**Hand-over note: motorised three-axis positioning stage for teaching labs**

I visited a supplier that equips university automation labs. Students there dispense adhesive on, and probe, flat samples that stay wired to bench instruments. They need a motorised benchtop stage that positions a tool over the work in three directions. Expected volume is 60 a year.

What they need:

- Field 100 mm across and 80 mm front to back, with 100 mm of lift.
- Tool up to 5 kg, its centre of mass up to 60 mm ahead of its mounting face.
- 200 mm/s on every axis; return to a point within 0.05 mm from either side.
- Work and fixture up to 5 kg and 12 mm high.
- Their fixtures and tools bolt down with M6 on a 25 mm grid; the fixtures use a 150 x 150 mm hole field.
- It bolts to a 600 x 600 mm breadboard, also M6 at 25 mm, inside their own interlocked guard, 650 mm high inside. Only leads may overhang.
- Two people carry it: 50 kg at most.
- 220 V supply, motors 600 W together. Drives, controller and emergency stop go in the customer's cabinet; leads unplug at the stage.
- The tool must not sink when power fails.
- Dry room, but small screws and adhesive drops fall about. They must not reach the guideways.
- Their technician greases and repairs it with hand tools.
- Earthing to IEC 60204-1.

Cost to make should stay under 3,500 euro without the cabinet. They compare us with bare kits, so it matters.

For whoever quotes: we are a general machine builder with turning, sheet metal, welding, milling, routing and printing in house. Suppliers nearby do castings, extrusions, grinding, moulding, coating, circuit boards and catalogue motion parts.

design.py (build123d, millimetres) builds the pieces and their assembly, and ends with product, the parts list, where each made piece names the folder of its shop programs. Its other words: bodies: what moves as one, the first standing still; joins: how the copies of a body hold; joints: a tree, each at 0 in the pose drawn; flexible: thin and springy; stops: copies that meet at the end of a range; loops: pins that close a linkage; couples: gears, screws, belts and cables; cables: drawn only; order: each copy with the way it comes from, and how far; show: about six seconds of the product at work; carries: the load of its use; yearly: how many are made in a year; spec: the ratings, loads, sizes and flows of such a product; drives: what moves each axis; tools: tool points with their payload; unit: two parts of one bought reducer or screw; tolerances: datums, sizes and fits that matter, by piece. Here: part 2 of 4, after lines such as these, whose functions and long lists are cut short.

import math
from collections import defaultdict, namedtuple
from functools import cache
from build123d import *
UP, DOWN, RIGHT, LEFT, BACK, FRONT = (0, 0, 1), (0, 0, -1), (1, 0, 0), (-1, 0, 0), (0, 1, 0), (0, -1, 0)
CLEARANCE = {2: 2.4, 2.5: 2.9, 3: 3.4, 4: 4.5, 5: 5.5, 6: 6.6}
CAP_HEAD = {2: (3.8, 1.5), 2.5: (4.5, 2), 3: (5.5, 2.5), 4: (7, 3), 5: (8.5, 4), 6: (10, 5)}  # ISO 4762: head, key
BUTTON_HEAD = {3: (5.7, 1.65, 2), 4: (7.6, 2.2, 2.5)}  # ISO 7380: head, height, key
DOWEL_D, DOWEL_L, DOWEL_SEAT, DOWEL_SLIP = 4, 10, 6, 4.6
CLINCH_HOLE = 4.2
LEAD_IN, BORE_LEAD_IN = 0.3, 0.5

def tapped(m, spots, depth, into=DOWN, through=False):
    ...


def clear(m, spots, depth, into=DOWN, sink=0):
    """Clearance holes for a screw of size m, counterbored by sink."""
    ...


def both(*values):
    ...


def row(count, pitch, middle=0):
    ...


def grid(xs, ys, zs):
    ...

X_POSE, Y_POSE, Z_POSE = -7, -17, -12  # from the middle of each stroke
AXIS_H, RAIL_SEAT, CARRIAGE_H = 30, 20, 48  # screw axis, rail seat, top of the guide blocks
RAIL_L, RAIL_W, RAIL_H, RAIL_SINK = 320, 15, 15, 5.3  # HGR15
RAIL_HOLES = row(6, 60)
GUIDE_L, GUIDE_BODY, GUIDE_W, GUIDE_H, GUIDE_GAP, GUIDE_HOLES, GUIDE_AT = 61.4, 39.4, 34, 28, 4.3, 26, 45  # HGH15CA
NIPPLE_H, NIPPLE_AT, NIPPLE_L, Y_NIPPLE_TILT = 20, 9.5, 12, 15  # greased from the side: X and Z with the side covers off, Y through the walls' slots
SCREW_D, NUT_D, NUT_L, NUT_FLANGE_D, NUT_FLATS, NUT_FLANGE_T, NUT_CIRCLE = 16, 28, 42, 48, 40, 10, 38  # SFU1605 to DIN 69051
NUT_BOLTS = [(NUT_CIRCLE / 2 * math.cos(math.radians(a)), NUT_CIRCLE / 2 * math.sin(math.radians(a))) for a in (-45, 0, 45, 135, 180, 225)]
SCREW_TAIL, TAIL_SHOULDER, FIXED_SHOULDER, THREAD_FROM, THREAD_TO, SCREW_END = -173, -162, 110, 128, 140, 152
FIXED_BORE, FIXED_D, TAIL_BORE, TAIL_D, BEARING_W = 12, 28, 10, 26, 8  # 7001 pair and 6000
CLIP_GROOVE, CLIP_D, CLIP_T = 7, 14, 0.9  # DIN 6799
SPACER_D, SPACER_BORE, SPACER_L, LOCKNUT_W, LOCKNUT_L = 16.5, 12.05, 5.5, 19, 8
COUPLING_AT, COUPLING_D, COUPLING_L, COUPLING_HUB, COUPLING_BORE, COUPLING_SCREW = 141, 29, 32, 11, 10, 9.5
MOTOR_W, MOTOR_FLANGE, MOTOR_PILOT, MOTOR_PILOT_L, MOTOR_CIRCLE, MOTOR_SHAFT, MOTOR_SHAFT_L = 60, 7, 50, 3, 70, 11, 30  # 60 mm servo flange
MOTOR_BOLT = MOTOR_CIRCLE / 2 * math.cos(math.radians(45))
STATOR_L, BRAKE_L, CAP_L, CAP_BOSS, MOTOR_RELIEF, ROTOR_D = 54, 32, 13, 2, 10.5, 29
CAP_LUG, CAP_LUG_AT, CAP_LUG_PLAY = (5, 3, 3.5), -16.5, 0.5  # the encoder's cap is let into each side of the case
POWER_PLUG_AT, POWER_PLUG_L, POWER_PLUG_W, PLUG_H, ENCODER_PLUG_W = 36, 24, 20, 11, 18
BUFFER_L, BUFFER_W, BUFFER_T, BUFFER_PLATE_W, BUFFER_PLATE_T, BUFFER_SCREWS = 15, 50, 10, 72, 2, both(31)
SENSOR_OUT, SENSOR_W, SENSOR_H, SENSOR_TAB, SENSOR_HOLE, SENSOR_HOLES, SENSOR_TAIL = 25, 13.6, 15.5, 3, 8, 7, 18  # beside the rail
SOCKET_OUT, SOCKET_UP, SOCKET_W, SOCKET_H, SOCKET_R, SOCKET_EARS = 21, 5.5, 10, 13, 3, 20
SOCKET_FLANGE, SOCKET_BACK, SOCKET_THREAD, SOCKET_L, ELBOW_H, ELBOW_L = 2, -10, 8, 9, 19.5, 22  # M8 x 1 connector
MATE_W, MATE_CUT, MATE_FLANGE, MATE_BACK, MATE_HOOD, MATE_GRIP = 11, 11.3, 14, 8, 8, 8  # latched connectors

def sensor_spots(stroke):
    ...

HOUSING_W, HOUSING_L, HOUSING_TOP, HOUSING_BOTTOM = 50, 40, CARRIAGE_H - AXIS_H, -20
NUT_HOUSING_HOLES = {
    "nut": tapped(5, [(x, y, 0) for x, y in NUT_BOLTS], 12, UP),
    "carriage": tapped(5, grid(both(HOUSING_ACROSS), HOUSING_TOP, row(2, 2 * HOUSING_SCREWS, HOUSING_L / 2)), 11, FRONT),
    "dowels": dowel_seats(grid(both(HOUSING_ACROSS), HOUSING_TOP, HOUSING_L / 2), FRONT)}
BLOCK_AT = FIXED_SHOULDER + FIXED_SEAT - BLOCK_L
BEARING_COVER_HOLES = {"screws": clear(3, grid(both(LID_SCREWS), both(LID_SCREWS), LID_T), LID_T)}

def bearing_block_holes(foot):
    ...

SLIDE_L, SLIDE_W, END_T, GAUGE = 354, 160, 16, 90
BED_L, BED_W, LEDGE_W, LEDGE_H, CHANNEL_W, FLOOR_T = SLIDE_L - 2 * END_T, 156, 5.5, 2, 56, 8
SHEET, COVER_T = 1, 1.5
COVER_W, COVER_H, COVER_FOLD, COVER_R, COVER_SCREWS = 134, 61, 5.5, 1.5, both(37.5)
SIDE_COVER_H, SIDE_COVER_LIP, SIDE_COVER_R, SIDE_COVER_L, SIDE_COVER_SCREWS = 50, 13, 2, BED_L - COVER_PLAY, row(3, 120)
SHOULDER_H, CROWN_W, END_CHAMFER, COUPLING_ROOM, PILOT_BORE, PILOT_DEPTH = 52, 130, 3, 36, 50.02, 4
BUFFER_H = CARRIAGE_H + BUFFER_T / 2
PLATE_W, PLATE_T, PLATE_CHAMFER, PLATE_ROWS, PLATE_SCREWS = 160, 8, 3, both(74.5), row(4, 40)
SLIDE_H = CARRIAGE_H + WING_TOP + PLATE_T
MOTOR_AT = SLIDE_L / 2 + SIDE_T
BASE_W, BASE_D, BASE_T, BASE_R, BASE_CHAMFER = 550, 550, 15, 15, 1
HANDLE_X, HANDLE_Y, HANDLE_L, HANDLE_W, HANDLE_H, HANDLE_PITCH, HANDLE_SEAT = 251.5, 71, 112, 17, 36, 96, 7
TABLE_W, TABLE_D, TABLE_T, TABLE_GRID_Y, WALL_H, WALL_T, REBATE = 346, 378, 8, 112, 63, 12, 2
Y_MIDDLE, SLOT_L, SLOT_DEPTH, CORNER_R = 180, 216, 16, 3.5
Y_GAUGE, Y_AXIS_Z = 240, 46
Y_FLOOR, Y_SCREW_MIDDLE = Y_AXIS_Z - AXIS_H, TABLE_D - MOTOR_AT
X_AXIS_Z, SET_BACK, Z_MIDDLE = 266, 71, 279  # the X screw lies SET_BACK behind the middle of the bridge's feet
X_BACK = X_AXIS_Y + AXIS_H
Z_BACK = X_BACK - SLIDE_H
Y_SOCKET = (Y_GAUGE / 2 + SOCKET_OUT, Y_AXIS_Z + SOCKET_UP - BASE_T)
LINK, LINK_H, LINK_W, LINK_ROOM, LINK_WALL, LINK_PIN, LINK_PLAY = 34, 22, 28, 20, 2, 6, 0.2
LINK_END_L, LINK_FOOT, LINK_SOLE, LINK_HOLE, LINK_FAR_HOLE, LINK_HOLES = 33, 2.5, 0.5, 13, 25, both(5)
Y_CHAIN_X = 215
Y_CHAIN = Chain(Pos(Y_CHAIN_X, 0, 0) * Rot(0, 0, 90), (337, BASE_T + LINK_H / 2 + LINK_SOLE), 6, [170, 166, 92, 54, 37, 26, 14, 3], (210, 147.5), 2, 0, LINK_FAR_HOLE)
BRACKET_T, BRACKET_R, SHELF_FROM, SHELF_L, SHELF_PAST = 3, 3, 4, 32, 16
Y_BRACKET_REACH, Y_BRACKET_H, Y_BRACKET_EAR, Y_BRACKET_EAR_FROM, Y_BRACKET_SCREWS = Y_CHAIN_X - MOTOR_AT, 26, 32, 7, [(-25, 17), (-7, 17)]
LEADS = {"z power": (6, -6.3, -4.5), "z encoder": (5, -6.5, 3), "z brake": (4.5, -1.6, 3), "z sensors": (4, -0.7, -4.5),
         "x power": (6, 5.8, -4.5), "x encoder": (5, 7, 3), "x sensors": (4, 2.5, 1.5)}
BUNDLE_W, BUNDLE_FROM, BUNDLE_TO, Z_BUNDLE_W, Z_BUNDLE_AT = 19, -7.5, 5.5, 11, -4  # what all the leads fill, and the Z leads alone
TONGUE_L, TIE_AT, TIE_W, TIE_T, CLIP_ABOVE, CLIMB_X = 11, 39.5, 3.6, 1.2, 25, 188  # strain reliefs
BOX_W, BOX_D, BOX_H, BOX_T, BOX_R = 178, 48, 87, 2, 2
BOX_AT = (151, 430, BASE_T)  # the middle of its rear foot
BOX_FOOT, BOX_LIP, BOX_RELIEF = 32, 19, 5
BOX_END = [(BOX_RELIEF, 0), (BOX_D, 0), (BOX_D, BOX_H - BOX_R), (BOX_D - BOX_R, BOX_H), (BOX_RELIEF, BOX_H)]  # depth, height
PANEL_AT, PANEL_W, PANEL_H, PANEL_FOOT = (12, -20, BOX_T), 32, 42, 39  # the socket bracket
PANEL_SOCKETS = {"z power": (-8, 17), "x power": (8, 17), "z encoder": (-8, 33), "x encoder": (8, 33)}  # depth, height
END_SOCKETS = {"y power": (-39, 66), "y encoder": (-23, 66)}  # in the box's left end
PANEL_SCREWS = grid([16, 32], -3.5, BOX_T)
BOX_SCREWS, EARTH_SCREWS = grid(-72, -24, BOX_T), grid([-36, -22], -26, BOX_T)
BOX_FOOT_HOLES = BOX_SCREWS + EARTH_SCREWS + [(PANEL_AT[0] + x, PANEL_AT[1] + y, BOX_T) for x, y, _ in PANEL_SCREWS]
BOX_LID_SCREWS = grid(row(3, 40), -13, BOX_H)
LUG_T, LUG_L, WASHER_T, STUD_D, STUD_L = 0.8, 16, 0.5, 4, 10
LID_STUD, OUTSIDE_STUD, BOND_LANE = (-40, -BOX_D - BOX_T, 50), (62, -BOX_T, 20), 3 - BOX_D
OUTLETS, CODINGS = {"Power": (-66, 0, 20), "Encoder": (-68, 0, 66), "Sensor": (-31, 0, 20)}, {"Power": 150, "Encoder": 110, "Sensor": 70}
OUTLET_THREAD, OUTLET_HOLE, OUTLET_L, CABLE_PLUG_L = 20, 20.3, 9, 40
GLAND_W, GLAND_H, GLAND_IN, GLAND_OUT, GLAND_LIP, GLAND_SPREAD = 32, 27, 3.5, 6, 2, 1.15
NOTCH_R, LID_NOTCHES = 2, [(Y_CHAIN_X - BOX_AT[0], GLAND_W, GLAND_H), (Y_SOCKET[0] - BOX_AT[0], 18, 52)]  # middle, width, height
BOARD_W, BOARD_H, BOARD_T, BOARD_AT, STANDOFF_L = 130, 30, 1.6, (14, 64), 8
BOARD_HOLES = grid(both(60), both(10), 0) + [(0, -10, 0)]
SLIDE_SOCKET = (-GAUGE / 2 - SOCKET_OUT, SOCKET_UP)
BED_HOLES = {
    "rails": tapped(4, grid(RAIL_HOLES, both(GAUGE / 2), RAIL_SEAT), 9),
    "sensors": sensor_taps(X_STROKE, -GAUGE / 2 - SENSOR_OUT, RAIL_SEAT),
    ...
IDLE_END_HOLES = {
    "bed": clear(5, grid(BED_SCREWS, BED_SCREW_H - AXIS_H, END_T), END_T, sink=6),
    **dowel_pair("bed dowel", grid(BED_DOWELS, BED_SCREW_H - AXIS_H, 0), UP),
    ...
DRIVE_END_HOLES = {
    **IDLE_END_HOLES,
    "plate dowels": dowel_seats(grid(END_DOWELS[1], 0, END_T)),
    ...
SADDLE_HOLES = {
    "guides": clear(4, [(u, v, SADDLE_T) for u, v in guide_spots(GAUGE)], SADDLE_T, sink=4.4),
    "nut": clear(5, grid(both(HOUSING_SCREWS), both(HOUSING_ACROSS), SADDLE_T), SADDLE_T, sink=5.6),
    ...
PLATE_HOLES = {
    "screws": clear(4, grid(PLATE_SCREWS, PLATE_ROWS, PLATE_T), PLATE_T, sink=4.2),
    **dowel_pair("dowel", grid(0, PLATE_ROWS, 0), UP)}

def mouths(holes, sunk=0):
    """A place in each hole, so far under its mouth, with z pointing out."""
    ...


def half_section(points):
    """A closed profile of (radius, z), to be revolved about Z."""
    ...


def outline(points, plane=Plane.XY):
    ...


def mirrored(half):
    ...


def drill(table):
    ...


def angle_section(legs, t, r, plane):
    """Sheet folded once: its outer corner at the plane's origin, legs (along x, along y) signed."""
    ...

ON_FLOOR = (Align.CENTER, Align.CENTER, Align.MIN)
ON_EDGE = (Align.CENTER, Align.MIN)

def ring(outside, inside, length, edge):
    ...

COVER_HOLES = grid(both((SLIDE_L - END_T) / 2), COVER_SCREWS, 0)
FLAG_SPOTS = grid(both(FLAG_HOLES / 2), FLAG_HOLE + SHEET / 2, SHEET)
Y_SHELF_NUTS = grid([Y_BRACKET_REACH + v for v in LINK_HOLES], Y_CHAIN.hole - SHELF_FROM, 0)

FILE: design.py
def make_y_chain_bracket():
    with BuildPart() as bracket:
        extrude(angle_section((Y_BRACKET_REACH + SHELF_PAST, Y_BRACKET_H), BRACKET_T, BRACKET_R, Plane.XZ), SHELF_L, dir=BACK)
        with Locations((0, -Y_BRACKET_EAR, Y_BRACKET_EAR_FROM)):
            Box(BRACKET_T, Y_BRACKET_EAR, Y_BRACKET_H - Y_BRACKET_EAR_FROM, align=Align.MIN)
        with Locations(*Y_SHELF_NUTS):
            Hole(CLINCH_HOLE / 2)
        with Locations(*[Plane((0, y, z), z_dir=RIGHT) for y, z in Y_BRACKET_SCREWS]):
            Hole(CLEARANCE[4] / 2)
    return bracket.part


STANDOFFS = [(BOARD_AT[0] + x, 0, BOARD_AT[1] + y) for x, y, _ in BOARD_HOLES]


def socket_windows(sockets, x):
    with BuildSketch(Plane.YZ.offset(x)) as face:
        with Locations(*sockets.values()):
            Rectangle(MATE_CUT, MATE_CUT)
    return face.sketch


def make_connector_box():
    """A tray, open to the front: rear panel, foot, lip and two ends."""
    span = BOX_W / 2 - BOX_RELIEF
    with BuildPart() as box:
        extrude(angle_section((-BOX_FOOT, BOX_H / 2), BOX_T, BOX_R, Plane.YZ), span, both=True)
        extrude(angle_section((-BOX_LIP, -BOX_H / 2), BOX_T, BOX_R, Plane.YZ.shift_origin((0, 0, BOX_H))), span, both=True)
        for side in both(1):
            extrude(angle_section((-side * BOX_W / 4, -BOX_D), BOX_T, BOX_R, Plane((side * BOX_W / 2, 0, BOX_RELIEF))), BOX_H - 2 * BOX_RELIEF, dir=UP)
            extrude(outline([(-depth, z) for depth, z in BOX_END], Plane.YZ.offset(side * BOX_W / 2)), BOX_T, dir=(-side, 0, 0))
        for d, spots, way in ((OUTLET_HOLE, OUTLETS.values(), BACK), (CLINCH_HOLE, STANDOFFS, BACK), (STUD_D, [OUTSIDE_STUD], FRONT),
                              (CLEARANCE[4], BOX_FOOT_HOLES, UP), (CLINCH_HOLE, BOX_LID_SCREWS, UP)):
            with Locations(*[Plane(spot, z_dir=way) for spot in spots]):
                Hole(d / 2, 2 * BOX_T)
        extrude(socket_windows(END_SOCKETS, -BOX_W / 2), BOX_T, mode=Mode.SUBTRACT)
    return box.part


def make_socket_bracket():
    """Stands on the box's foot and carries the sockets of the X and Z motors' leads"""
    with BuildPart() as bracket:
        extrude(angle_section((PANEL_FOOT, PANEL_H), BOX_T, BOX_R, Plane.XZ), PANEL_W / 2, both=True)
        extrude(socket_windows(PANEL_SOCKETS, 0), BOX_T, mode=Mode.SUBTRACT)
        with Locations(*PANEL_SCREWS):
            Hole(CLEARANCE[4] / 2)
    return bracket.part


def make_connector_lid():
    with BuildPart() as lid:
        corner = Plane.YZ.shift_origin((0, -BOX_D - BOX_T, BOX_H + BOX_T))
        extrude(angle_section((BOX_D + BOX_T, -BOX_H - BOX_T), BOX_T, BOX_R, corner), BOX_W / 2, both=True)
        with BuildSketch(Plane.XZ.offset(BOX_D)):
            for x, width, height in LID_NOTCHES:
                with Locations((x, 0)):
                    RectangleRounded(width, 2 * height, NOTCH_R)
        extrude(amount=BOX_T, mode=Mode.SUBTRACT)
        with Locations(*BOX_LID_SCREWS):
            Hole(CLEARANCE[3] / 2, 2 * BOX_T)
        with Locations(Plane(LID_STUD, z_dir=FRONT)):
            Hole(STUD_D / 2, 2 * BOX_T)
    return lid.part


def make_sensor_board():
    """Gathers the nine sensors and the brake, and fuses the sensors' supply"""
    with BuildPart() as board:
        with BuildSketch():
            Rectangle(BOARD_W, BOARD_H)
            with Locations(*BOARD_HOLES):
                Circle(3.2 / 2, mode=Mode.SUBTRACT)
        extrude(amount=BOARD_T)
    return board.part


# ------------------------------------------------------------------ bought pieces: guides, screw, bearings
def rail_section(play):
    w, h = RAIL_W / 2 + play, RAIL_H + play
    return outline(mirrored([(w - 0.5, 0), (w, 0.5), (w, 4), (w - 2.2, 6), (w - 2.2, 9 - play), (w, 11 - play), (w, h - 1.5), (w - 1.5, h)]), Plane.YZ)


RAIL_SCREWS = clear(4, grid(RAIL_HOLES, 0, RAIL_H), RAIL_H, sink=RAIL_SINK)
GUIDE_TAPS = tapped(4, grid(row(2, GUIDE_HOLES), row(2, GUIDE_HOLES), GUIDE_H), 5)


def make_rail():
    with BuildPart() as rail:
        extrude(rail_section(0), RAIL_L / 2, both=True)
        drill({"screws": RAIL_SCREWS})
    return rail.part


def make_guide_block():
    with BuildPart() as block:
        with Locations((0, 0, GUIDE_GAP)):
            Box(GUIDE_L, GUIDE_W - 1, GUIDE_H - GUIDE_GAP - 1, align=ON_FLOOR)  # end caps with their wipers
            chamfer(block.edges().filter_by(Axis.X).group_by(Axis.Z)[-1], 2)
            Box(GUIDE_BODY, GUIDE_W, GUIDE_H - GUIDE_GAP, align=ON_FLOOR)
        extrude(rail_section(0.02), GUIDE_L, both=True, mode=Mode.SUBTRACT)
        drill({"taps": GUIDE_TAPS})
    return block.part


def make_guide_nipple():
    """An angled grease nipple on a block's outer end, z = 0; its head points along x."""
    with BuildPart() as nipple:
        with BuildSketch():
            RegularPolygon(3, 6, major_radius=False, rotation=30)
        extrude(amount=NIPPLE_L)
        with Locations(Plane((0, 0, NIPPLE_AT), z_dir=RIGHT)):
            Cylinder(1.6, 7, align=ON_FLOOR)
        with Locations((8, 0, NIPPLE_AT)):
            Sphere(2.4)
    return nipple.part


def make_ball_screw():
    """z is the slide's x."""
    groove = TAIL_SHOULDER - BEARING_W
    steps = [(TAIL_BORE, SCREW_TAIL + 0.5, groove - CLIP_T - 0.05), (CLIP_GROOVE, groove - CLIP_T - 0.05, groove), (TAIL_BORE, groove, TAIL_SHOULDER),
             (SCREW_D - 2.5, TAIL_SHOULDER, TAIL_SHOULDER + 2), (SCREW_D, TAIL_SHOULDER + 3, FIXED_SHOULDER), (FIXED_BORE, FIXED_SHOULDER, THREAD_TO),
             (COUPLING_BORE, THREAD_TO + 0.8, SCREW_END - 0.5)]
    points = [(d / 2, z) for d, start, end in steps for z in (start, end)]
    with BuildPart() as screw:
        revolve(half_section([(0, SCREW_TAIL), (TAIL_BORE / 2 - 0.5, SCREW_TAIL), *points, (COUPLING_BORE / 2 - 0.5, SCREW_END), (0, SCREW_END)]), Axis.Z)
    return screw.part


NUT_SCREWS = clear(5, [(x, y, -NUT_FLANGE_T) for x, y in NUT_BOLTS], NUT_FLANGE_T, UP)


def make_ball_nut():
    with BuildPart() as nut:
        with BuildSketch():
            Circle(NUT_FLANGE_D / 2)
            Rectangle(NUT_FLANGE_D, NUT_FLATS, mode=Mode.INTERSECT)
        extrude(amount=-NUT_FLANGE_T)
        Cylinder(NUT_D / 2, NUT_L - NUT_FLANGE_T, align=ON_FLOOR)
        chamfer(nut.edges().sort_by(Axis.Z)[-1], BORE_LEAD_IN)
        Hole(SCREW_D / 2 + 0.03)
        with Locations(Plane((0, NUT_FLATS / 2, -NUT_FLANGE_T / 2), z_dir=BACK)):  # a funnel nipple, DIN 3405, in its M6 grease port
            Cylinder(4, 1, align=ON_FLOOR)
            Cone(1, 3, 2, mode=Mode.SUBTRACT)
        drill({"screws": NUT_SCREWS})
    return nut.part


def make_inner_ring(bore_d):
    return ring(bore_d + 5.1, bore_d, BEARING_W, LEAD_IN)


def make_outer_ring(bore_d, outside):
    return ring(outside, bore_d + 5.2, BEARING_W, LEAD_IN)


def make_e_clip():
    with BuildPart() as clip:
        with BuildSketch():
            Circle(CLIP_D / 2)
            Circle(CLIP_GROOVE / 2, mode=Mode.SUBTRACT)
            Polygon((0, -2.85), (CLIP_D / 2, -3.1), (CLIP_D / 2, 3.1), (0, 2.85), align=None, mode=Mode.SUBTRACT)
        extrude(amount=CLIP_T)
    return clip.part


def make_locknut():
    with BuildPart() as nut:
        with BuildSketch():
            Rectangle(LOCKNUT_W, LOCKNUT_W)
            Circle(11.5, mode=Mode.INTERSECT)
        extrude(amount=LOCKNUT_L)
        Hole(FIXED_BORE / 2)
        with BuildSketch(Plane((0, 0, LOCKNUT_L / 2), z_dir=(1, 1, 0)).offset(9.5)):
            RegularPolygon(1, 6, major_radius=False)  # the socket of its set screw
        extrude(amount=3, mode=Mode.SUBTRACT)
    return nut.part


HUBS = [COUPLING_HUB / 2, COUPLING_L - COUPLING_HUB / 2]
CLAMP_SCREWS = clear(2.5, grid(COUPLING_SCREW, 4.5, HUBS), 4, FRONT)
CLAMP_TAPS = tapped(2.5, grid(COUPLING_SCREW, -0.5, HUBS), 12, FRONT, through=True)


def make_coupling():
    """Two slit hubs and a middle ring between two disc packs."""
    r, hub, length = COUPLING_D / 2, COUPLING_HUB, COUPLING_L
    half = [(r - 0.5, 0), (r, 0.5), (r, hub), (r - 2, hub), (r - 2, hub + 2), (r, hub + 2)]
    inside = [(MOTOR_SHAFT / 2 + LEAD_IN, length), (MOTOR_SHAFT / 2, length - LEAD_IN), (MOTOR_SHAFT / 2, length - hub), (6.5, length - hub), (6.5, hub),
              (COUPLING_BORE / 2, hub), (COUPLING_BORE / 2, LEAD_IN), (COUPLING_BORE / 2 + LEAD_IN, 0)]
    with BuildPart() as coupling:
        revolve(half_section(half + [(x, length - z) for x, z in reversed(half)] + inside), Axis.Z)
        with Locations(*grid(r, 0, HUBS)):
            Box(COUPLING_D, 1, hub, mode=Mode.SUBTRACT)
        with Locations(*mouths(CLAMP_SCREWS)):
            Cylinder(2.6, r, align=ON_FLOOR, mode=Mode.SUBTRACT)
        drill({"screws": CLAMP_SCREWS, "taps": CLAMP_TAPS})
    return coupling.part


BUFFER_SPOTS = grid(BUFFER_SCREWS, 0, BUFFER_PLATE_T)


def make_buffer():
    """The pad, which is bonded to its plate."""
    with BuildPart() as pad:
        with BuildSketch(Plane.XY.offset(BUFFER_PLATE_T)):
            Rectangle(BUFFER_W, BUFFER_T)
        extrude(amount=BUFFER_L - BUFFER_PLATE_T)
        fillet(pad.edges().group_by(Axis.Z)[-1], 1)
    return pad.part


def make_buffer_plate():
    with BuildPart() as plate:
        with BuildSketch():
            RectangleRounded(BUFFER_PLATE_W, BUFFER_T, 2)
        extrude(amount=BUFFER_PLATE_T)
        with Locations(*BUFFER_SPOTS):
            Hole(CLEARANCE[4] / 2)
    return plate.part


# ------------------------------------------------------------------ bought pieces: motors, z = 0 at the flange, plugs toward -x
MOTOR_SCREWS = clear(4, grid(both(MOTOR_BOLT), both(MOTOR_BOLT), MOTOR_FLANGE), MOTOR_FLANGE)
POWER_PLUG_SCREWS = grid(0, both(7), 4)
ENCODER_PLUG_SCREWS = grid(0, both(6), 4)
PLUG_SEAT = 6
POWER_PLUG_TAPS = tapped(2, [(-MOTOR_W / 2, y, POWER_PLUG_AT + z) for _, y, z in POWER_PLUG_SCREWS], 5, RIGHT)
ENCODER_PLUG_TAPS = tapped(2, [(-MOTOR_W / 2, y, z) for _, y, z in ENCODER_PLUG_SCREWS], 5, RIGHT)


def motor_section():
    """The square frame, relieved at the corners for the flange screws."""
    with BuildSketch() as face:
        Rectangle(MOTOR_W, MOTOR_W)
        with GridLocations(MOTOR_W, MOTOR_W, 2, 2):
            RectangleRounded(2 * MOTOR_RELIEF, 2 * MOTOR_RELIEF, 5, mode=Mode.SUBTRACT)
        fillet([v for v in face.vertices() if max(abs(v.X), abs(v.Y)) > MOTOR_W / 2 - 0.01], 1.5)
    return face.sketch


def keyed_insert(plane, play=0, size=(6, 5)):
    """The contact block of a plug; one cut corner keys it."""
    with BuildSketch(plane) as face:
        Rectangle(size[0] + play, size[1] + play)
        chamfer(face.vertices().sort_by(Axis((0, 0, 0), (1, 1, 0)))[-1], 1.5)
    return face.sketch


def cap_lugs(z, play=0):
    width, thick, _ = CAP_LUG
    with BuildSketch(Plane.XY.offset(z)) as face:
        with PolarLocations(0, 4), Locations((CAP_LUG_AT, (thick - MOTOR_W) / 2)):
            Rectangle(width + play, thick + play)
    return face.sketch


def motor_case(length):
    with BuildPart() as case:
        with BuildSketch():
            RectangleRounded(MOTOR_W, MOTOR_W, 4)
        extrude(amount=MOTOR_FLANGE)
        extrude(motor_section(), length)
        Cylinder(MOTOR_PILOT / 2 - 0.01, 2 * MOTOR_PILOT_L)
        chamfer(case.edges().sort_by(Axis.Z)[0], BORE_LEAD_IN)
        if length > STATOR_L:  # the seam between stator and brake
            with BuildSketch(Plane.XY.offset(STATOR_L)):
                Rectangle(MOTOR_W + 2, MOTOR_W + 2)
                Rectangle(MOTOR_W - 0.8, MOTOR_W - 0.8, mode=Mode.SUBTRACT)
            extrude(amount=0.4, mode=Mode.SUBTRACT)
        extrude(cap_lugs(length, CAP_LUG_PLAY), -CAP_LUG[2], mode=Mode.SUBTRACT)
        revolve(rotor_section(length, 0.03), Axis.Z, mode=Mode.SUBTRACT)
        extrude(keyed_insert(Plane((-MOTOR_W / 2, 0, POWER_PLUG_AT + 4), BACK, RIGHT), 0.2), 4.2, mode=Mode.SUBTRACT)
        drill({"flange": MOTOR_SCREWS, "plug": POWER_PLUG_TAPS})
    return case.part


def rotor_section(length, play=0):
    """Shaft, magnet stack and, in the longer motor, the brake disc; with play, the room that they turn in."""
    r, air = MOTOR_SHAFT / 2 + play, 0.5 if play else 0
    drums = [(ROTOR_D / 2, 14, STATOR_L - 12)] + [(22, STATOR_L + 8, STATOR_L + 12)] * (length > STATOR_L)
    points = [p for big, a, b in drums for p in ((r, a - play), (big + air, a - air), (big + air, b + air), (r, b + play))]
    return half_section([(0, -MOTOR_SHAFT_L), (r - 0.5, -MOTOR_SHAFT_L), (r, 0.5 - MOTOR_SHAFT_L), *points, (r, length + 4), (0, length + 4)])


def motor_rotor(length):
    with BuildPart() as rotor:
        revolve(rotor_section(length), Axis.Z)
        with Locations((0, 0, length + 4)):
            Cylinder(14, 1, align=ON_FLOOR)  # the encoder's code disc
    return rotor.part


def make_motor():
    return motor_case(STATOR_L)


def make_brake_motor():
    return motor_case(STATOR_L + BRAKE_L)


def make_rotor():
    return motor_rotor(STATOR_L)


def make_brake_rotor():
    return motor_rotor(STATOR_L + BRAKE_L)


def make_encoder():
    with BuildPart() as cap:
        extrude(motor_section(), CAP_L)
        chamfer(cap.edges().group_by(Axis.Z)[-1], 1)
        extrude(cap_lugs(0), -CAP_LUG[2])
        with Locations((0, 0, CAP_L)):
            Cone(23, 21, CAP_BOSS, align=ON_FLOOR)
        with Locations(*[(s * 15, t * 25, CAP_L) for s in (-1, 1) for t in (-1, 1)]):
            Cylinder(2.2, 1.5, align=ON_FLOOR)  # the heads of its own screws
        Cylinder(19, 9, align=ON_FLOOR, mode=Mode.SUBTRACT)
        extrude(keyed_insert(Plane((-MOTOR_W / 2, 0, 4), BACK, RIGHT), 0.2), 4.2, mode=Mode.SUBTRACT)
        drill({"plug": ENCODER_PLUG_TAPS})
    return cap.part


def motor_plug(side_view, width, screws):
    """An angled plug that lies on the motor's side, x = 0."""
    with BuildPart() as plug:
        extrude(outline(side_view, Plane.XZ), width / 2, both=True)
        fillet([e for e in plug.edges().filter_by(Axis.Y) if e.center().X < -1], 2)
        extrude(keyed_insert(Plane((0, 0, 4), BACK, RIGHT)), 4)
        with Locations(*[Plane((-PLUG_H, y, z), z_dir=LEFT) for _, y, z in screws]):
            CounterBoreHole(CLEARANCE[2] / 2, 2.1, PLUG_H - PLUG_SEAT)
    return plug.part


def make_power_plug():
    half = POWER_PLUG_L / 2
    return motor_plug([(0, -half), (0, half), (-6, half), (-PLUG_H, half - 6), (-PLUG_H, 5 - half)], POWER_PLUG_W, POWER_PLUG_SCREWS)


def make_encoder_plug():
    return motor_plug([(0, -4), (0, 12), (-6, 12), (-PLUG_H, 8), (-PLUG_H, 2), (-5, -4)], ENCODER_PLUG_W, ENCODER_PLUG_SCREWS)


# ------------------------------------------------------------------ bought pieces: sensors, connectors, chains, handles
SENSOR_SCREWS = clear(3, grid(SENSOR_HOLE, row(2, SENSOR_HOLES), SENSOR_TAB), SENSOR_TAB)
SOCKET_SCREWS = clear(3, grid(0, row(2, SOCKET_EARS), SOCKET_FLANGE), SOCKET_FLANGE)
SENSOR_PORT = (8, 5)
SENSOR_MOUTH = Location(Plane((SENSOR_TAIL, 0, SENSOR_PORT[1] / 2), BACK, RIGHT))
INSERTS = {"Sensor": (6, 3), "Power": (8, 7), "Encoder": (7, 8), "M8": (4, 4)}  # no plug fits another kind's socket
NOSE_L, LATCH_W = 4, 3


def latch_socket(mouth, high, insert):
    """Gives a socket, whose mouth is the plane given, its keyed hollow and the ramp that the plug's latch hooks behind."""
    extrude(keyed_insert(mouth, 0.2, insert), -NOSE_L - 0.2, mode=Mode.SUBTRACT)
    extrude(mouth * outline([(high / 2, -0.5), (high / 2 + 0.6, -3), (high / 2, -3)], Plane.YZ), LATCH_W / 2, both=True)


def latched_plug(width, high, insert):
    """Its shoulder lies on the socket's mouth, z = 0; a thumb on the latch's tail lifts the hook."""
    latch = [(0, 3), (0.7, 3), (0.7, -3.1), (0.15, -3.1), (0.15, -3.6), (1.4, -4.6), (1.4, MATE_GRIP), (0.7, MATE_GRIP), (0.7, 4.5), (0, 4.5)]
    with BuildPart() as plug:
        Box(width, high, MATE_GRIP, align=ON_FLOOR)
        extrude(keyed_insert(Plane.XY, 0, insert), -NOSE_L)
        extrude(outline([(high / 2 + y, z) for y, z in latch], Plane.YZ), LATCH_W / 2, both=True)
    return plug.part


def make_sensor():
    """A slotted light barrier; the beam crosses x = 0."""
    with BuildPart() as sensor:
        Box(7, SENSOR_W, SENSOR_H, align=ON_FLOOR)
        with Locations((0, 0, SENSOR_H - 9)):
            Box(7, 5, 9, align=ON_FLOOR, mode=Mode.SUBTRACT)
        with Locations((SENSOR_TAIL / 2, 0, 0)):
            Box(SENSOR_TAIL, SENSOR_W, SENSOR_TAB, align=ON_FLOOR)
        with Locations((SENSOR_TAIL - 3, 0, 0)):
            Box(6, *SENSOR_PORT, align=ON_FLOOR)
        latch_socket(Plane(SENSOR_MOUTH), SENSOR_PORT[1], INSERTS["Sensor"])
        drill({"screws": SENSOR_SCREWS})
    return sensor.part


def make_sensor_lead_plug():
    return latched_plug(*SENSOR_PORT, INSERTS["Sensor"])


def make_sensor_socket():
    """Its flange lies on the outside of its wall, z = 0. It comes wired to three leads, whose plugs pass the wall's window."""
    with BuildPart() as socket:
        with BuildSketch():
            RectangleRounded(SOCKET_W, SOCKET_EARS + 5.5, 2)
        extrude(amount=SOCKET_FLANGE)
        with BuildSketch():
            RectangleRounded(SOCKET_W - 0.4, SOCKET_H - 0.4, SOCKET_R)
        extrude(amount=SOCKET_BACK)
        Cylinder(SOCKET_THREAD / 2, SOCKET_L, align=ON_FLOOR)
        extrude(keyed_insert(Plane.XY.offset(SOCKET_L), 0.2, INSERTS["M8"]), -NOSE_L - 0.2, mode=Mode.SUBTRACT)
        drill({"screws": SOCKET_SCREWS})
    return socket.part


def make_sensor_plug():
    """Angled, with its tail toward -y; its knurled nut is drawn in one with it"""
    r, nut = SOCKET_THREAD / 2, SOCKET_FLANGE + 1
    with BuildPart() as plug:
        revolve(half_section([(0, SOCKET_L), (r, SOCKET_L), (r, nut), (r + 1, nut), (r + 1, SOCKET_L + 3), (r, SOCKET_L + 3), (r, ELBOW_H + r), (0, ELBOW_H + r)]), Axis.Z)
        fillet(plug.edges().sort_by(Axis.Z)[-1], 2)
        with Locations(Plane((0, 0, ELBOW_H), z_dir=FRONT)):
            Cone(3.5, 2.7, ELBOW_L, align=ON_FLOOR)
        extrude(keyed_insert(Plane.XY.offset(SOCKET_L), 0, INSERTS["M8"]), -NOSE_L)
    return plug.part


def make_lead_socket(kind):
    """Snaps into the box's sheet, whose outer face is z = 0, by an arm on each side."""
    side = MATE_W / 2
    arm = [(side, -BOX_T - 0.1), (side + 0.55, -BOX_T - 0.1), (side, -BOX_T - 3)]
    with BuildPart() as socket:
        with Locations((0, 0, -MATE_BACK)):
            Box(MATE_W, MATE_W, MATE_BACK + MATE_HOOD, align=ON_FLOOR)
        with Locations(*grid(both(side - 1.2), 0, -MATE_BACK)):
            Box(0.8, MATE_W, MATE_BACK, align=ON_FLOOR, mode=Mode.SUBTRACT)
        Box(MATE_FLANGE, MATE_FLANGE, 1.5, align=ON_FLOOR)
        for way in both(1):
            extrude(outline([(way * x, z) for x, z in arm], Plane.XZ), LATCH_W, both=True)
        latch_socket(Plane.XY.offset(MATE_HOOD), MATE_W, INSERTS[kind])
    return socket.part


def make_lead_plug(kind):
    return latched_plug(MATE_W, MATE_W, INSERTS[kind])


def round_insert(z, coding, play=0):
    """Two keys, `coding` degrees apart, so that each plug fits its own socket only."""
    with BuildSketch(Plane.XY.offset(z)) as face:
        Circle(7.5 + play)
        with PolarLocations(7.5, 2, 90, coding, endpoint=True):
            Rectangle(3 - 2 * play, 2.4 - 2 * play, mode=Mode.SUBTRACT)
    return face.sketch


def make_panel_socket(coding):
    """Its flange lies on the outside of the panel, z = 0."""
    with BuildPart() as socket:
        with Locations((0, 0, -OUTLET_L)):
            Cylinder(OUTLET_THREAD / 2, 2 * OUTLET_L + 2, align=ON_FLOOR)
        Cylinder(12.5, 2, align=ON_FLOOR)
        extrude(round_insert(OUTLET_L + 2, coding, 0.05), -8.2, mode=Mode.SUBTRACT)
    return socket.part


def make_hex_nut(d, key, high):
    with BuildPart() as nut:
        with BuildSketch():
            RegularPolygon(key / 2, 6, major_radius=False)
            Circle(d / 2, mode=Mode.SUBTRACT)
        extrude(amount=high)
    return nut.part


def make_cable_plug(coding):
    face, r = OUTLET_L + 2, OUTLET_THREAD / 2
    with BuildPart() as plug:
        revolve(half_section([(0, face), (r, face), (r, 4), (12, 4), (12, 15), (9.5, 16), (9.5, 28), (6, 34), (6, CABLE_PLUG_L), (0, CABLE_PLUG_L)]), Axis.Z)
        extrude(round_insert(face, coding), -8)
    return plug.part


def make_earth_terminal():
    with BuildPart() as lug:
        with BuildSketch():
            Circle(4)
            Rectangle(LUG_L / 2, 4, align=(Align.MIN, Align.CENTER))
            Circle(4.3 / 2, mode=Mode.SUBTRACT)
        extrude(amount=LUG_T)
        with Locations(Plane((LUG_L, 0, 2.2), z_dir=LEFT)):
            Cylinder(2, 10, align=ON_FLOOR)
    return lug.part

def make_cable_gland():
    """Grips the seven leads of the lower chain; x runs along them, from the lid's outer face."""
    floor = -LINK_H / 2 - LINK_SOLE
    with BuildPart() as gland:
        for start, end, lip in ((-GLAND_IN, -BOX_T, GLAND_LIP), (-BOX_T, 0, 0), (0, GLAND_OUT, GLAND_LIP)):
            with BuildSketch(Plane.YZ.offset(start)) as face:
                with Locations((0, floor)):
                    Rectangle(GLAND_W + 2 * lip, GLAND_H + lip, align=ON_EDGE)
                fillet(face.vertices().group_by(Axis.Y)[-1], NOTCH_R + lip)
                for d, y, z in LEADS.values():
                    with Locations((GLAND_SPREAD * y, GLAND_SPREAD * z)):
                        Circle(d / 2, mode=Mode.SUBTRACT)
            extrude(amount=end - start)
    return gland.part


def cheek(pivot, way):
    """A link's side plate round one pivot. It stops the next link at a square bend toward +z."""
    r = LINK_H / 2
    points = [(0, -r), (LINK - 4, -r), (LINK - 4, -6), (LINK - r - 0.5, 0), (LINK - r - 0.5, r), (0, r)]
    with BuildSketch(Plane.XZ) as face:
        Polygon(*[(pivot + way * x, z) for x, z in points][::way], align=None)
        with Locations((pivot, 0)):
            Circle(r)
        with Locations((pivot + way * LINK, 0)):
            Circle(r + LINK_PLAY, mode=Mode.SUBTRACT)
    return face.sketch


def end_cheek(way, foot):
    """An end link's side plate, which slopes down to its foot."""
    r = LINK_H / 2
    points = [(0, -r), (LINK_END_L, -r), (LINK_END_L, -3), (r, r), (0, r)]
    with BuildSketch(Plane.XZ) as face:
        Polygon(*[(way * x, -foot * z) for x, z in points][::-way * foot], align=None)
        Circle(r)
    return face.sketch


def make_chain_link():
    """Eyes at x = 0, pins at x = LINK; closed outside the bend by a plate that is the back stop, and inside it by a bar that opens,
    so that a lead is laid in with its plugs on."""
    with BuildPart() as link:
        extrude(Pos(0, LINK_W / 2) * cheek(0, 1), LINK_WALL, dir=FRONT)
        extrude(Pos(0, LINK_ROOM / 2) * cheek(LINK, -1), LINK_WALL - LINK_PLAY, dir=BACK)
        with Locations((LINK / 2, LINK_W / 2 - LINK_WALL, 0)):
            Box(LINK - LINK_H - 2, LINK_WALL, LINK_H)
        with Locations(Plane((LINK, LINK_ROOM / 2, 0), z_dir=BACK)):
            Cylinder(LINK_PIN / 2, 2 * LINK_WALL - 0.4, align=ON_FLOOR)
        with Locations(Plane.XZ):
            Hole((LINK_PIN + LINK_PLAY) / 2)
        with BuildSketch(Plane.XZ.offset(-LINK_W / 2)):
            with Locations((LINK / 2, 6.5)):
                Rectangle(7, 5)  # the bar's catch
            with Locations((LINK / 2, -5)):
                Circle(1.5)
            with Locations((LINK, 0)):
                Circle(1.3)
        extrude(amount=1.2, mode=Mode.SUBTRACT)
        mirror(about=Plane.XZ)
        with Locations((LINK / 2, 0, -LINK_H / 2)):
            Box(LINK - 1, LINK_ROOM - 2 * LINK_PLAY, 1.5, align=ON_FLOOR)
        with Locations(*grid(LINK / 2, 0, both(LINK_H / 2 - 0.75))):
            Box(LINK - LINK_H - 2, LINK_ROOM, 1.5)
    return link.part


def chain_end(way, foot, sole=0):
    """way: the side of its pivot that it lies on; foot: the side that it is screwed down by."""
    r = LINK_H / 2
    with BuildPart() as end:
        if way > 0:
            extrude(Pos(0, LINK_W / 2) * end_cheek(way, foot), LINK_WALL, dir=FRONT)
            with Locations(Plane.XZ):
                Hole((LINK_PIN + LINK_PLAY) / 2)
        else:
            extrude(Pos(0, LINK_ROOM / 2) * end_cheek(way, foot), LINK_WALL - LINK_PLAY, dir=BACK)
            with Locations(Plane((0, LINK_ROOM / 2, 0), z_dir=BACK)):
                Cylinder(LINK_PIN / 2, 2 * LINK_WALL - 0.4, align=ON_FLOOR)
        mirror(about=Plane.XZ)
        for start, width in ((6, LINK_ROOM - 2 * LINK_PLAY), (r + 0.5, LINK_W)):
            with Locations((way * (start + LINK_END_L) / 2, 0, foot * (r + (sole - LINK_FOOT) / 2))):
                Box(LINK_END_L - start, width, LINK_FOOT + sole)
        with Locations(*chain_screws(way, foot), *chain_screws(way, foot, LINK_FAR_HOLE)):
            CounterSinkHole(CLEARANCE[3] / 2, 3.36, LINK_FOOT + 1, counter_sink_angle=90)
    return end.part


def chain_screws(way, foot, hole=LINK_HOLE):
    return [Location(Plane((way * hole, y, foot * (LINK_H / 2 - LINK_FOOT)), z_dir=(0, 0, -foot))) for y in LINK_HOLES]


def make_chain_fixed_end():
    return chain_end(-1, -1, LINK_SOLE)


def make_chain_moving_end():
    with BuildPart() as end:
        add(chain_end(1, 1))
        with Locations((LINK_END_L + TONGUE_L / 2, 0, BUNDLE_TO)):
            Box(TONGUE_L, BUNDLE_W, LINK_H / 2 - BUNDLE_TO, align=ON_FLOOR)  # the leads are tied to this tongue
    return end.part


def cable_tie(top):
    high = top - BUNDLE_FROM
    with BuildPart() as tie:
        with BuildSketch(Plane.YZ):
            with Locations((0, BUNDLE_FROM + high / 2)):
                RectangleRounded(BUNDLE_W + 2 * TIE_T, high + 2 * TIE_T, TIE_T)
                Rectangle(BUNDLE_W, high, mode=Mode.SUBTRACT)
        extrude(amount=TIE_W / 2, both=True)
        with Locations((0, 0, top)):
            Box(TIE_W + 2, 6, 4, align=ON_FLOOR)
    return tie.part


def make_cable_tie():
    """Drawn tight round the leads and a moving end's tongue."""
    return cable_tie(LINK_H / 2)


def make_bundle_tie():
    """Round the leads alone, where they climb beside the right side plate."""
    return cable_tie(BUNDLE_TO)


def make_cable_clip():
    """A P-clip round the Z leads; its screw is at the origin, x runs along them."""
    middle, high = (SLIDE_L - END_T) / 2 - CLIMB_X - Z_BUNDLE_AT, BUNDLE_TO - BUNDLE_FROM
    with BuildPart() as clip:
        with BuildSketch(Plane.YZ):
            with Locations((middle, TIE_T + high / 2)):
                RectangleRounded(Z_BUNDLE_W + 2 * TIE_T, high + 2 * TIE_T, 2 + TIE_T)
                RectangleRounded(Z_BUNDLE_W, high, 2, mode=Mode.SUBTRACT)
            with Locations((middle, 0)):
                Rectangle(5 - middle, TIE_T, align=Align.MIN)
        extrude(amount=5, both=True)
        Hole(CLEARANCE[3] / 2)
    return clip.part


def make_handle():
    lip = 11.5
    with BuildPart() as handle:
        with BuildSketch(Plane.YZ) as side:
            Polygon(*mirrored([(HANDLE_L / 2, 0), (HANDLE_L / 2 - 1, lip), (37.5, HANDLE_H)]), align=None)
            Polygon(*mirrored([(37, 0), (33, HANDLE_H - 6)]), align=None, mode=Mode.SUBTRACT)
            fillet(side.vertices().group_by(Axis.Y)[-2], 6)
            fillet(side.vertices().group_by(Axis.Y)[-1], 3)
        extrude(amount=HANDLE_W / 2, both=True)
        fillet([e for e in handle.edges() if abs(e.center().X) > 1 and e.center().Z > 1], 1)
        with BuildSketch(Plane.XY.offset(lip)):
            with Locations(*[(0, y) for y in both(HANDLE_PITCH / 2 + 2)]):
                RectangleRounded(HANDLE_W - 4, 21, 2)
        extrude(amount=HANDLE_H, mode=Mode.SUBTRACT)
        with Locations(*grid(0, both(HANDLE_PITCH / 2), lip)):
            CounterBoreHole(CLEARANCE[6] / 2, 5.5, lip - HANDLE_SEAT, lip + 1)
    return handle.part


# ------------------------------------------------------------------ standard fasteners
def screw(head, d, length, key, top, key_depth):
    tip = min(0.12 * d, 0.6)
    with BuildPart() as part:
        revolve(half_section([(0, -length), (d / 2 - tip, -length), (d / 2, tip - length), *head, (0, top)]), Axis.Z)
        with BuildSketch(Plane.XY.offset(top)):
            RegularPolygon(key / 2, 6, major_radius=False)
        extrude(amount=-key_depth, mode=Mode.SUBTRACT)
    return part.part


@cache
def make_cap_screw(d, length, high=0):
    (head, key), high = CAP_HEAD[d], high or d
    return screw([(d / 2, 0), (head / 2, 0), (head / 2, 0.9 * high), (0.45 * head, high)], d, length, key, high, 0.55 * high)


@cache
def make_button_screw(d, length):
    head, high, key = BUTTON_HEAD[d]
    return screw([(d / 2, 0), (head / 2, 0), (head / 2, 0.15 * high), (0.455 * head, 0.4 * high), (0.35 * head, 0.75 * high), (0.22 * head, high)], d, length, key, high, 0.6 * high)


@cache
def make_countersunk_screw(d, length):
    return screw([(d / 2, -0.62 * d), (1.12 * d, 0)], d, length, BUTTON_HEAD[d][2], 0, 0.44 * d)


def make_dowel():
    with BuildPart() as dowel:
        Cylinder(DOWEL_D / 2, DOWEL_L, align=ON_FLOOR)
        chamfer(dowel.edges().filter_by(GeomType.CIRCLE), 0.4)
    return dowel.part


def make_clinch_nut():
    with BuildPart() as nut:
        revolve(half_section([(1.5, -0.9), (CLINCH_HOLE / 2, -0.9), (CLINCH_HOLE / 2, 0), (3.15, 0), (3.15, 1.5), (1.5, 1.5)]), Axis.Z)
    return nut.part


def make_stud():
    with BuildPart() as stud:
        Cylinder(STUD_D / 2, STUD_L, align=ON_FLOOR)
        chamfer(stud.edges().sort_by(Axis.Z)[-1], 0.45)
    return stud.part


def make_standoff():
    return ring(CLINCH_HOLE, 3, STANDOFF_L, 0)


# ------------------------------------------------------------------ where each copy sits, in the order of assembly
PLACES, BODIES, JOINS, NAMED = defaultdict(list), defaultdict(list, base=[]), [], defaultdict(dict)

X_SLIDE = Location(Plane((0, X_BACK, X_AXIS_Z), RIGHT, FRONT))
Z_SLIDE = Location(Plane((X_POSE, Z_BACK, Z_MIDDLE), UP, FRONT))
Y_DRIVE = Location(Plane((0, Y_SCREW_MIDDLE, Y_FLOOR), BACK, UP))
Y_GUIDES = Location(Plane((0, Y_MIDDLE, Y_FLOOR), BACK, UP))
WORLD, BOX = Location(), Pos(BOX_AT)
GLAND = Pos(Y_CHAIN_X, BOX_AT[1] - BOX_D - BOX_T, Y_CHAIN.anchor[1]) * Rot(0, 0, -90)
EARTH, BOND = (BOX * Pos(spot) * Pos(0, 0, WASHER_T) * Rot(0, 0, turn) for spot, turn in zip(EARTH_SCREWS, (180, 0)))
STUD = BOX * Location(Plane(LID_STUD, DOWN, BACK))
LID_BOND = STUD * Pos(0, 0, BOX_T + WASHER_T)
PANEL = BOX * Pos(PANEL_AT)
LEAD_SOCKETS = {**{lead: PANEL * Location(Plane((BOX_T, y, z), BACK, RIGHT)) for lead, (y, z) in PANEL_SOCKETS.items()},
                **{lead: BOX * Location(Plane((-BOX_W / 2, y, z), FRONT, LEFT)) for lead, (y, z) in END_SOCKETS.items()}}
BOARD = BOX * Location(Plane((BOARD_AT[0], -STANDOFF_L, BOARD_AT[1]), RIGHT, FRONT))
REAR_WALL = Location(Plane((0, TABLE_D - WALL_T, BASE_T), LEFT, BACK))


def point(frame, p=(0, 0, 0)):
    return [round(v, 3) for v in (frame * Pos(*p)).position]


def toward(frame, way):
    return [round(v, 6) for v in ((frame * Pos(*way)).position - frame.position).normalized()]


def on_axis(slide, u):
    return slide * Location(Plane((u, 0, AXIS_H), BACK, RIGHT))


def bundle_frame(place, way, inside):
    return Location(Plane(place, way, Vector(way).cross(Vector(inside)).cross(Vector(way))))


MOTORS = {"y": on_axis(Y_DRIVE, MOTOR_AT) * Rot(0, 0, 180), "x": on_axis(X_SLIDE, MOTOR_AT), "z": on_axis(Z_SLIDE, MOTOR_AT)}
# Each axis' sensors: the rail that they stand beside, and their socket on an outside face.
SENSOR_RAILS = {"y": Y_GUIDES * Pos(0, -Y_GAUGE / 2, RAIL_SEAT), "x": X_SLIDE * Pos(0, -GAUGE / 2, RAIL_SEAT), "z": Z_SLIDE * Pos(0, -GAUGE / 2, RAIL_SEAT)}
SENSOR_SOCKETS = {"y": REAR_WALL * Pos(-Y_SOCKET[0], Y_SOCKET[1], WALL_T) * Rot(0, 0, 180), "x": on_axis(X_SLIDE, MOTOR_AT) * Pos(*SLIDE_SOCKET),
                  "z": on_axis(Z_SLIDE, SLIDE_L / 2) * Pos(*SLIDE_SOCKET)}


def copies(piece, body, places):
    names = [f"{piece}-{len(PLACES[piece]) + k + 1}" for k in range(len(places))]
    PLACES[piece] += places
    BODIES[body] += names
    return names


def step(steps, names, way, travel):
    steps.append({"put": names, "from": way, "travel": travel} if steps else {"put": names})
    return names


def put(steps, piece, body, places, way=UP, travel=60):
    """Copies that come in together, from the side `way` of the first one."""
    return step(steps, copies(piece, body, places), toward(places[0], way), travel)


def put_group(steps, name, group, way, travel):
    steps.append({"group": name, "steps": group})
    step(steps, ["@" + name], way, travel)


def lead_group(steps, name, group, *path):
    """A group that comes in by several moves, listed from its place outward."""
    steps += [{"group": name, "steps": group}, {"put": ["@" + name], "path": [list(move) for move in path]}]


def fasten(steps, body, frames, holes, length):
    return put(steps, f"Cap screw M{holes.d}x{length}", body, [frame * seat for frame in frames for seat in mouths(holes, holes.sink)], travel=length + holes.sink + 5)


def press(steps, piece, body, host, places, way=UP):
    JOINS.extend([name, host, "press"] for name in put(steps, piece, body, places, way, 15))  # nuts, studs and standoffs are clinched in


def pin(steps, body, host, frame, holes):
    press(steps, "Dowel", body, host, [frame * seat for seat in mouths(holes, DOWEL_SEAT)])


def put_pinned(steps, name, piece, body, at, holes, way=UP, travel=60):
    """A piece whose dowels are pressed in on the bench, with its back on the anvil, before it goes in."""
    group = []
    host, = put(group, piece, body, [at])
    pin(group, body, host, at, holes)
    put_group(steps, name, group, toward(at, way), travel)


def snap(steps, piece, body, host, at):
    name, = put(steps, piece, body, [at], travel=12)
    JOINS.append([name, host, "snap"])
    return name


def fit_guides(steps, slide, gauge, pose, fixed, carriage, tilt=0):
    """Each block has its nipple on the end that faces away from the carriage, turned to the side and tilted off the bed."""
    rails = [slide * Pos(0, v, RAIL_SEAT) for v in both(gauge / 2)]
    put(steps, "Rail", fixed, rails)
    fasten(steps, fixed, rails, RAIL_SCREWS, 16)
    for end in (1, -1):
        for side, rail in zip(both(1), rails):
            block, head = rail * Pos(pose + end * GUIDE_AT, 0, 0), (0, side * math.cos(math.radians(tilt)), math.sin(math.radians(tilt)))
            nipple = block * Location(Plane((end * GUIDE_L / 2, 0, NIPPLE_H), head, (end, 0, 0)))
            names = copies("Guide block", carriage, [block]) + copies("Guide nipple", carriage, [nipple])
            step(steps, names, toward(slide, LEFT), RAIL_L / 2 + pose + end * GUIDE_AT + GUIDE_L)


def fit_sensors(steps, axis, stroke, cover, fixed):
    """The socket's leads are laid in the groove and threaded through the cover, which slides in under the blocks."""
    socket, rail = SENSOR_SOCKETS[axis], SENSOR_RAILS[axis]
    put(steps, "Sensor socket", fixed, [socket], travel=25)
    fasten(steps, fixed, [socket], SOCKET_SCREWS, 8)
    put(steps, cover, fixed, [rail], FRONT, 60)
    sensors = [rail * Pos(u, -SENSOR_OUT, SHEET) for u in sensor_spots(stroke)]
    names = put(steps, "Sensor", fixed, sensors)
    fasten(steps, fixed, sensors, SENSOR_SCREWS, 10)
    for name, at in zip(names, sensors):
        snap(steps, "Sensor lead plug", fixed, name, at * SENSOR_MOUTH)


def fit_sensor_plug(steps, axis, fixed):
    put(steps, "Sensor plug", fixed, [SENSOR_SOCKETS[axis]], travel=15)


def fit_buffer(steps, axis, wall, height, fixed):
    at = wall * Location(Plane((0, height, 0), RIGHT, DOWN))
    pad, plate = step(steps, copies("Buffer", fixed, [at]) + copies("Buffer plate", fixed, [at]), toward(wall, BACK), 30)
    JOINS.append([pad, plate, "glue"])  # bonded by its maker
    put(steps, "Button screw M4x8", fixed, [at * Pos(spot) for spot in BUFFER_SPOTS], travel=20)
    NAMED[axis].setdefault("buffers", []).append(pad)


def fit_flag(steps, slide, gauge, pose, carriage):
    flag = slide * Location(Plane((pose, -gauge / 2 - SENSOR_OUT - SHEET / 2, CARRIAGE_H), LEFT, DOWN))
    put(steps, "Sensor flag", carriage, [flag])
    put(steps, "Button screw M3x6", carriage, [flag * Pos(spot) for spot in FLAG_SPOTS], travel=25)


def clamp_hub(steps, axis, slide, hub):
    put(steps, "Cap screw M2.5x10", axis + " screw", [on_axis(slide, COUPLING_AT) * mouths(CLAMP_SCREWS)[hub]], travel=45)


def screw_group(axis, slide, pose, fixed, carriage, block_piece, foot):
    """A ball screw with its nut housing, bearings and coupling, built on the bench. The X nut's nipple faces the bed."""
    steps, turning, along = [], axis + " screw", toward(slide, RIGHT)
    housing, block, cover = on_axis(slide, pose - HOUSING_L / 2), on_axis(slide, BLOCK_AT), on_axis(slide, FIXED_SHOULDER + 2 * BEARING_W)
    shaft, nut = step(steps, copies("Ball screw", turning, [on_axis(slide, 0)]) + copies("Ball nut", carriage, [housing * Rot(0, 0, 180 * (axis == "x"))]), along, 0)
    put_pinned(steps, axis + " nut housing", "Nut housing", carriage, housing, NUT_HOUSING_HOLES["dowels"], travel=220)
    fasten(steps, carriage, [housing], NUT_SCREWS, 20)
    put(steps, block_piece, fixed, [block])
    for u in (FIXED_SHOULDER, FIXED_SHOULDER + BEARING_W):
        step(steps, copies("Fixed bearing inner ring", turning, [on_axis(slide, u)]) + copies("Fixed bearing outer ring", fixed, [on_axis(slide, u)]), along, 60)
    put(steps, "Bearing cover", fixed, [cover])
    fasten(steps, fixed, [cover], BEARING_COVER_HOLES["screws"], 12)
    put(steps, "Bearing spacer", turning, [cover])
    put(steps, "Locknut", turning, [cover * Pos(0, 0, SPACER_L)])
    coupling, = put(steps, "Coupling", turning, [on_axis(slide, COUPLING_AT)])
    clamp_hub(steps, axis, slide, 0)
    tail = on_axis(slide, TAIL_SHOULDER - BEARING_W)
    step(steps, copies("Tail bearing inner ring", turning, [tail]) + copies("Tail bearing outer ring", fixed, [tail]), toward(slide, LEFT), 20)
    clip, = put(steps, "E-clip", turning, [tail * Pos(0, 0, -CLIP_T)], LEFT, 20)
    JOINS.extend([[coupling, shaft, "clamp"], [clip, shaft, "snap"]])
    NAMED[axis].update(shaft=shaft, nut=nut, coupling=coupling)
    return steps


def fit_motor(steps, axis, fixed, brake=False):
    flange = MOTORS[axis]
    cap = flange * Pos(0, 0, STATOR_L + BRAKE_L * brake)
    case, rotor, encoder = ("Brake motor", "Brake motor rotor", "Brake motor encoder") if brake else ("Motor", "Motor rotor", "Motor encoder")
    names = copies(case, fixed, [flange]) + copies(rotor, axis + " screw", [flange]) + copies(encoder, fixed, [cap])
    step(steps, names, toward(flange, UP), 50)
    fasten(steps, fixed, [flange], MOTOR_SCREWS, 16)
    JOINS.append([NAMED[axis]["coupling"], names[1], "clamp"])
    NAMED[axis]["motor"] = names[:2]
    for piece, at, spots in (("Power plug", flange * Pos(-MOTOR_W / 2, 0, POWER_PLUG_AT), POWER_PLUG_SCREWS), ("Encoder plug", cap * Pos(-MOTOR_W / 2, 0, 0), ENCODER_PLUG_SCREWS)):
        put(steps, piece, fixed, [at], LEFT, 12)
        put(steps, "Cap screw M2x10", fixed, [at * Location(Plane((-PLUG_SEAT, y, z), z_dir=LEFT)) for _, y, z in spots], travel=18)


def slide_group(axis, slide, pose, fixed, carriage):
    """An X or Z slide without its sensors, saddle and covers."""
    steps = []
    bed, = put(steps, "Slide bed", fixed, [slide])
    fit_guides(steps, slide, GAUGE, pose, fixed, carriage)
    for key in ("block dowels", "idle dowels", "drive dowels"):
        pin(steps, fixed, bed, slide, BED_HOLES[key])
    put_group(steps, axis + " screw", screw_group(axis, slide, pose, fixed, carriage, "Bearing block", AXIS_H - FLOOR_T), toward(slide, UP), 70)
    fasten(steps, fixed, [on_axis(slide, BLOCK_AT)], bearing_block_holes(AXIS_H - FLOOR_T)["screws"], 40)
    for piece, holes, turn in (("Idle end block", IDLE_END_HOLES, 180), ("Drive end block", DRIVE_END_HOLES, 0)):
        group, at = [], on_axis(slide * Rot(0, 0, turn), BED_L / 2)
        block, = put(group, piece, fixed, [at])
        if axis == "x" or holes is DRIVE_END_HOLES:  # no plate meets the Z slide's lower end
            pin(group, fixed, block, at, holes["plate dowels"])
        fit_buffer(group, axis, at, BUFFER_H - AXIS_H, fixed)
        put_group(steps, f"{axis} {piece.lower()}", group, toward(at, UP), 60)
        fasten(steps, fixed, [at], holes["bed"], 20)
    put(steps, "Centring ring", fixed, [on_axis(slide, SLIDE_L / 2 - PILOT_DEPTH)])
    return steps


def close_slide(steps, axis, slide, pose, fixed, carriage):
    group, saddle = [], slide * Pos(pose, 0, CARRIAGE_H)
    NAMED[axis]["carriage"], = put(group, "Saddle", carriage, [saddle])
    for key in ("plate dowels", "datum"):
        pin(group, carriage, NAMED[axis]["carriage"], saddle, SADDLE_HOLES[key])
    fit_flag(group, slide, GAUGE, pose, carriage)
    put_group(steps, axis + " saddle", group, toward(slide, UP), 60)
    fasten(steps, carriage, [saddle], SADDLE_HOLES["guides"], 10)
    fasten(steps, carriage, [saddle], SADDLE_HOLES["nut"], 12)
    for turn, key in ((0, "near cover"), (180, "far cover")):
        put(steps, "Side cover", fixed, [slide * Rot(0, 0, turn) * Location(Plane((0, -BED_W / 2 - SHEET, SIDE_COVER_H), RIGHT, BACK))], DOWN, 25)
        put(steps, "Button screw M3x6", fixed, [slide * seat for seat in mouths(BED_HOLES[key], -SHEET)], travel=15)


def fit_front_cover(steps, axis, slide, fixed):
    """It hides the front way to the coupling's screw, so the motor's shaft is clamped first."""
    clamp_hub(steps, axis, slide, 1)
    cover = slide * Pos(0, 0, COVER_H)
    put(steps, "Front cover", fixed, [cover])
    put(steps, "Button screw M4x8", fixed, [cover * Pos(spot) for spot in COVER_HOLES], travel=15)


def fit_plate(steps, piece, slide, pose, carriage, dowels=None):
    plate = slide * Pos(pose, 0, SLIDE_H - PLATE_T)
    if dowels:
        put_pinned(steps, piece.lower(), piece, carriage, plate, dowels)
    else:
        put(steps, piece, carriage, [plate])
    fasten(steps, carriage, [plate], PLATE_HOLES["screws"], 12)


def link_places(chain):
    """The fixed end, each link and the moving end; z points to the inside of the bend."""
    at = lambda p, heading: chain.frame * Pos(p[0], 0, p[1]) * Rot(0, -heading, 0) * Rot(180, 0, 0)
    places, (u, z) = [at(chain.anchor, 180)], chain.anchor
    for heading in [180] * chain.lying + chain.headings:
        places.append(at((u, z), heading))
        u, z = u + LINK * math.cos(math.radians(heading)), z + LINK * math.sin(math.radians(heading))
    return places + [at(chain.end, 0)]


def link_bodies(axis, chain, fixed):
    return [fixed] * chain.lying + [f"{axis} link {k + 1}" for k in range(len(chain.headings))]


def fit_chain(steps, axis, chain, fixed, carriage):
    """Each link's side plates are sprung over the pins of the one before."""
    first, *places, last = link_places(chain)
    before, = put(steps, "Chain fixed end", fixed, [first])
    put(steps, "Countersunk screw M3x8", fixed, [first * seat for seat in chain_screws(-1, -1, chain.hole)], travel=30)
    for body, place in zip(link_bodies(axis, chain, fixed), places):
        link, = copies("Chain link", body, [place])
        steps.append({"put": [link], "in_place": "opened"})  # snapped on
        if body == fixed:
            JOINS.append([link, before, "linked"])  # pinned like the rest, but it never lifts
        before = link
    end, = copies("Chain moving end", carriage, [last])
    steps.append({"put": [end], "in_place": "opened"})
    put(steps, "Countersunk screw M3x8", carriage, [last * seat for seat in chain_screws(1, 1, chain.hole)], travel=30)
    tie, = copies("Cable tie", carriage, [last * Pos(TIE_AT, 0, 0)])
    steps.append({"put": [tie], "in_place": "tied"})
    JOINS.append([tie, end, "tie"])


def fit_bracket(steps, piece, body, at, nuts, seats, way):
    group = []
    bracket, = put(group, piece, body, [at])
    press(group, "Clinch nut", body, bracket, [at * Location(Plane(spot, z_dir=DOWN)) for spot in nuts])
    put_group(steps, piece, group, list(way), 60)
    put(steps, "Button screw M4x8", body, [at * Location(Plane(spot, z_dir=way)) for spot in seats], travel=15)
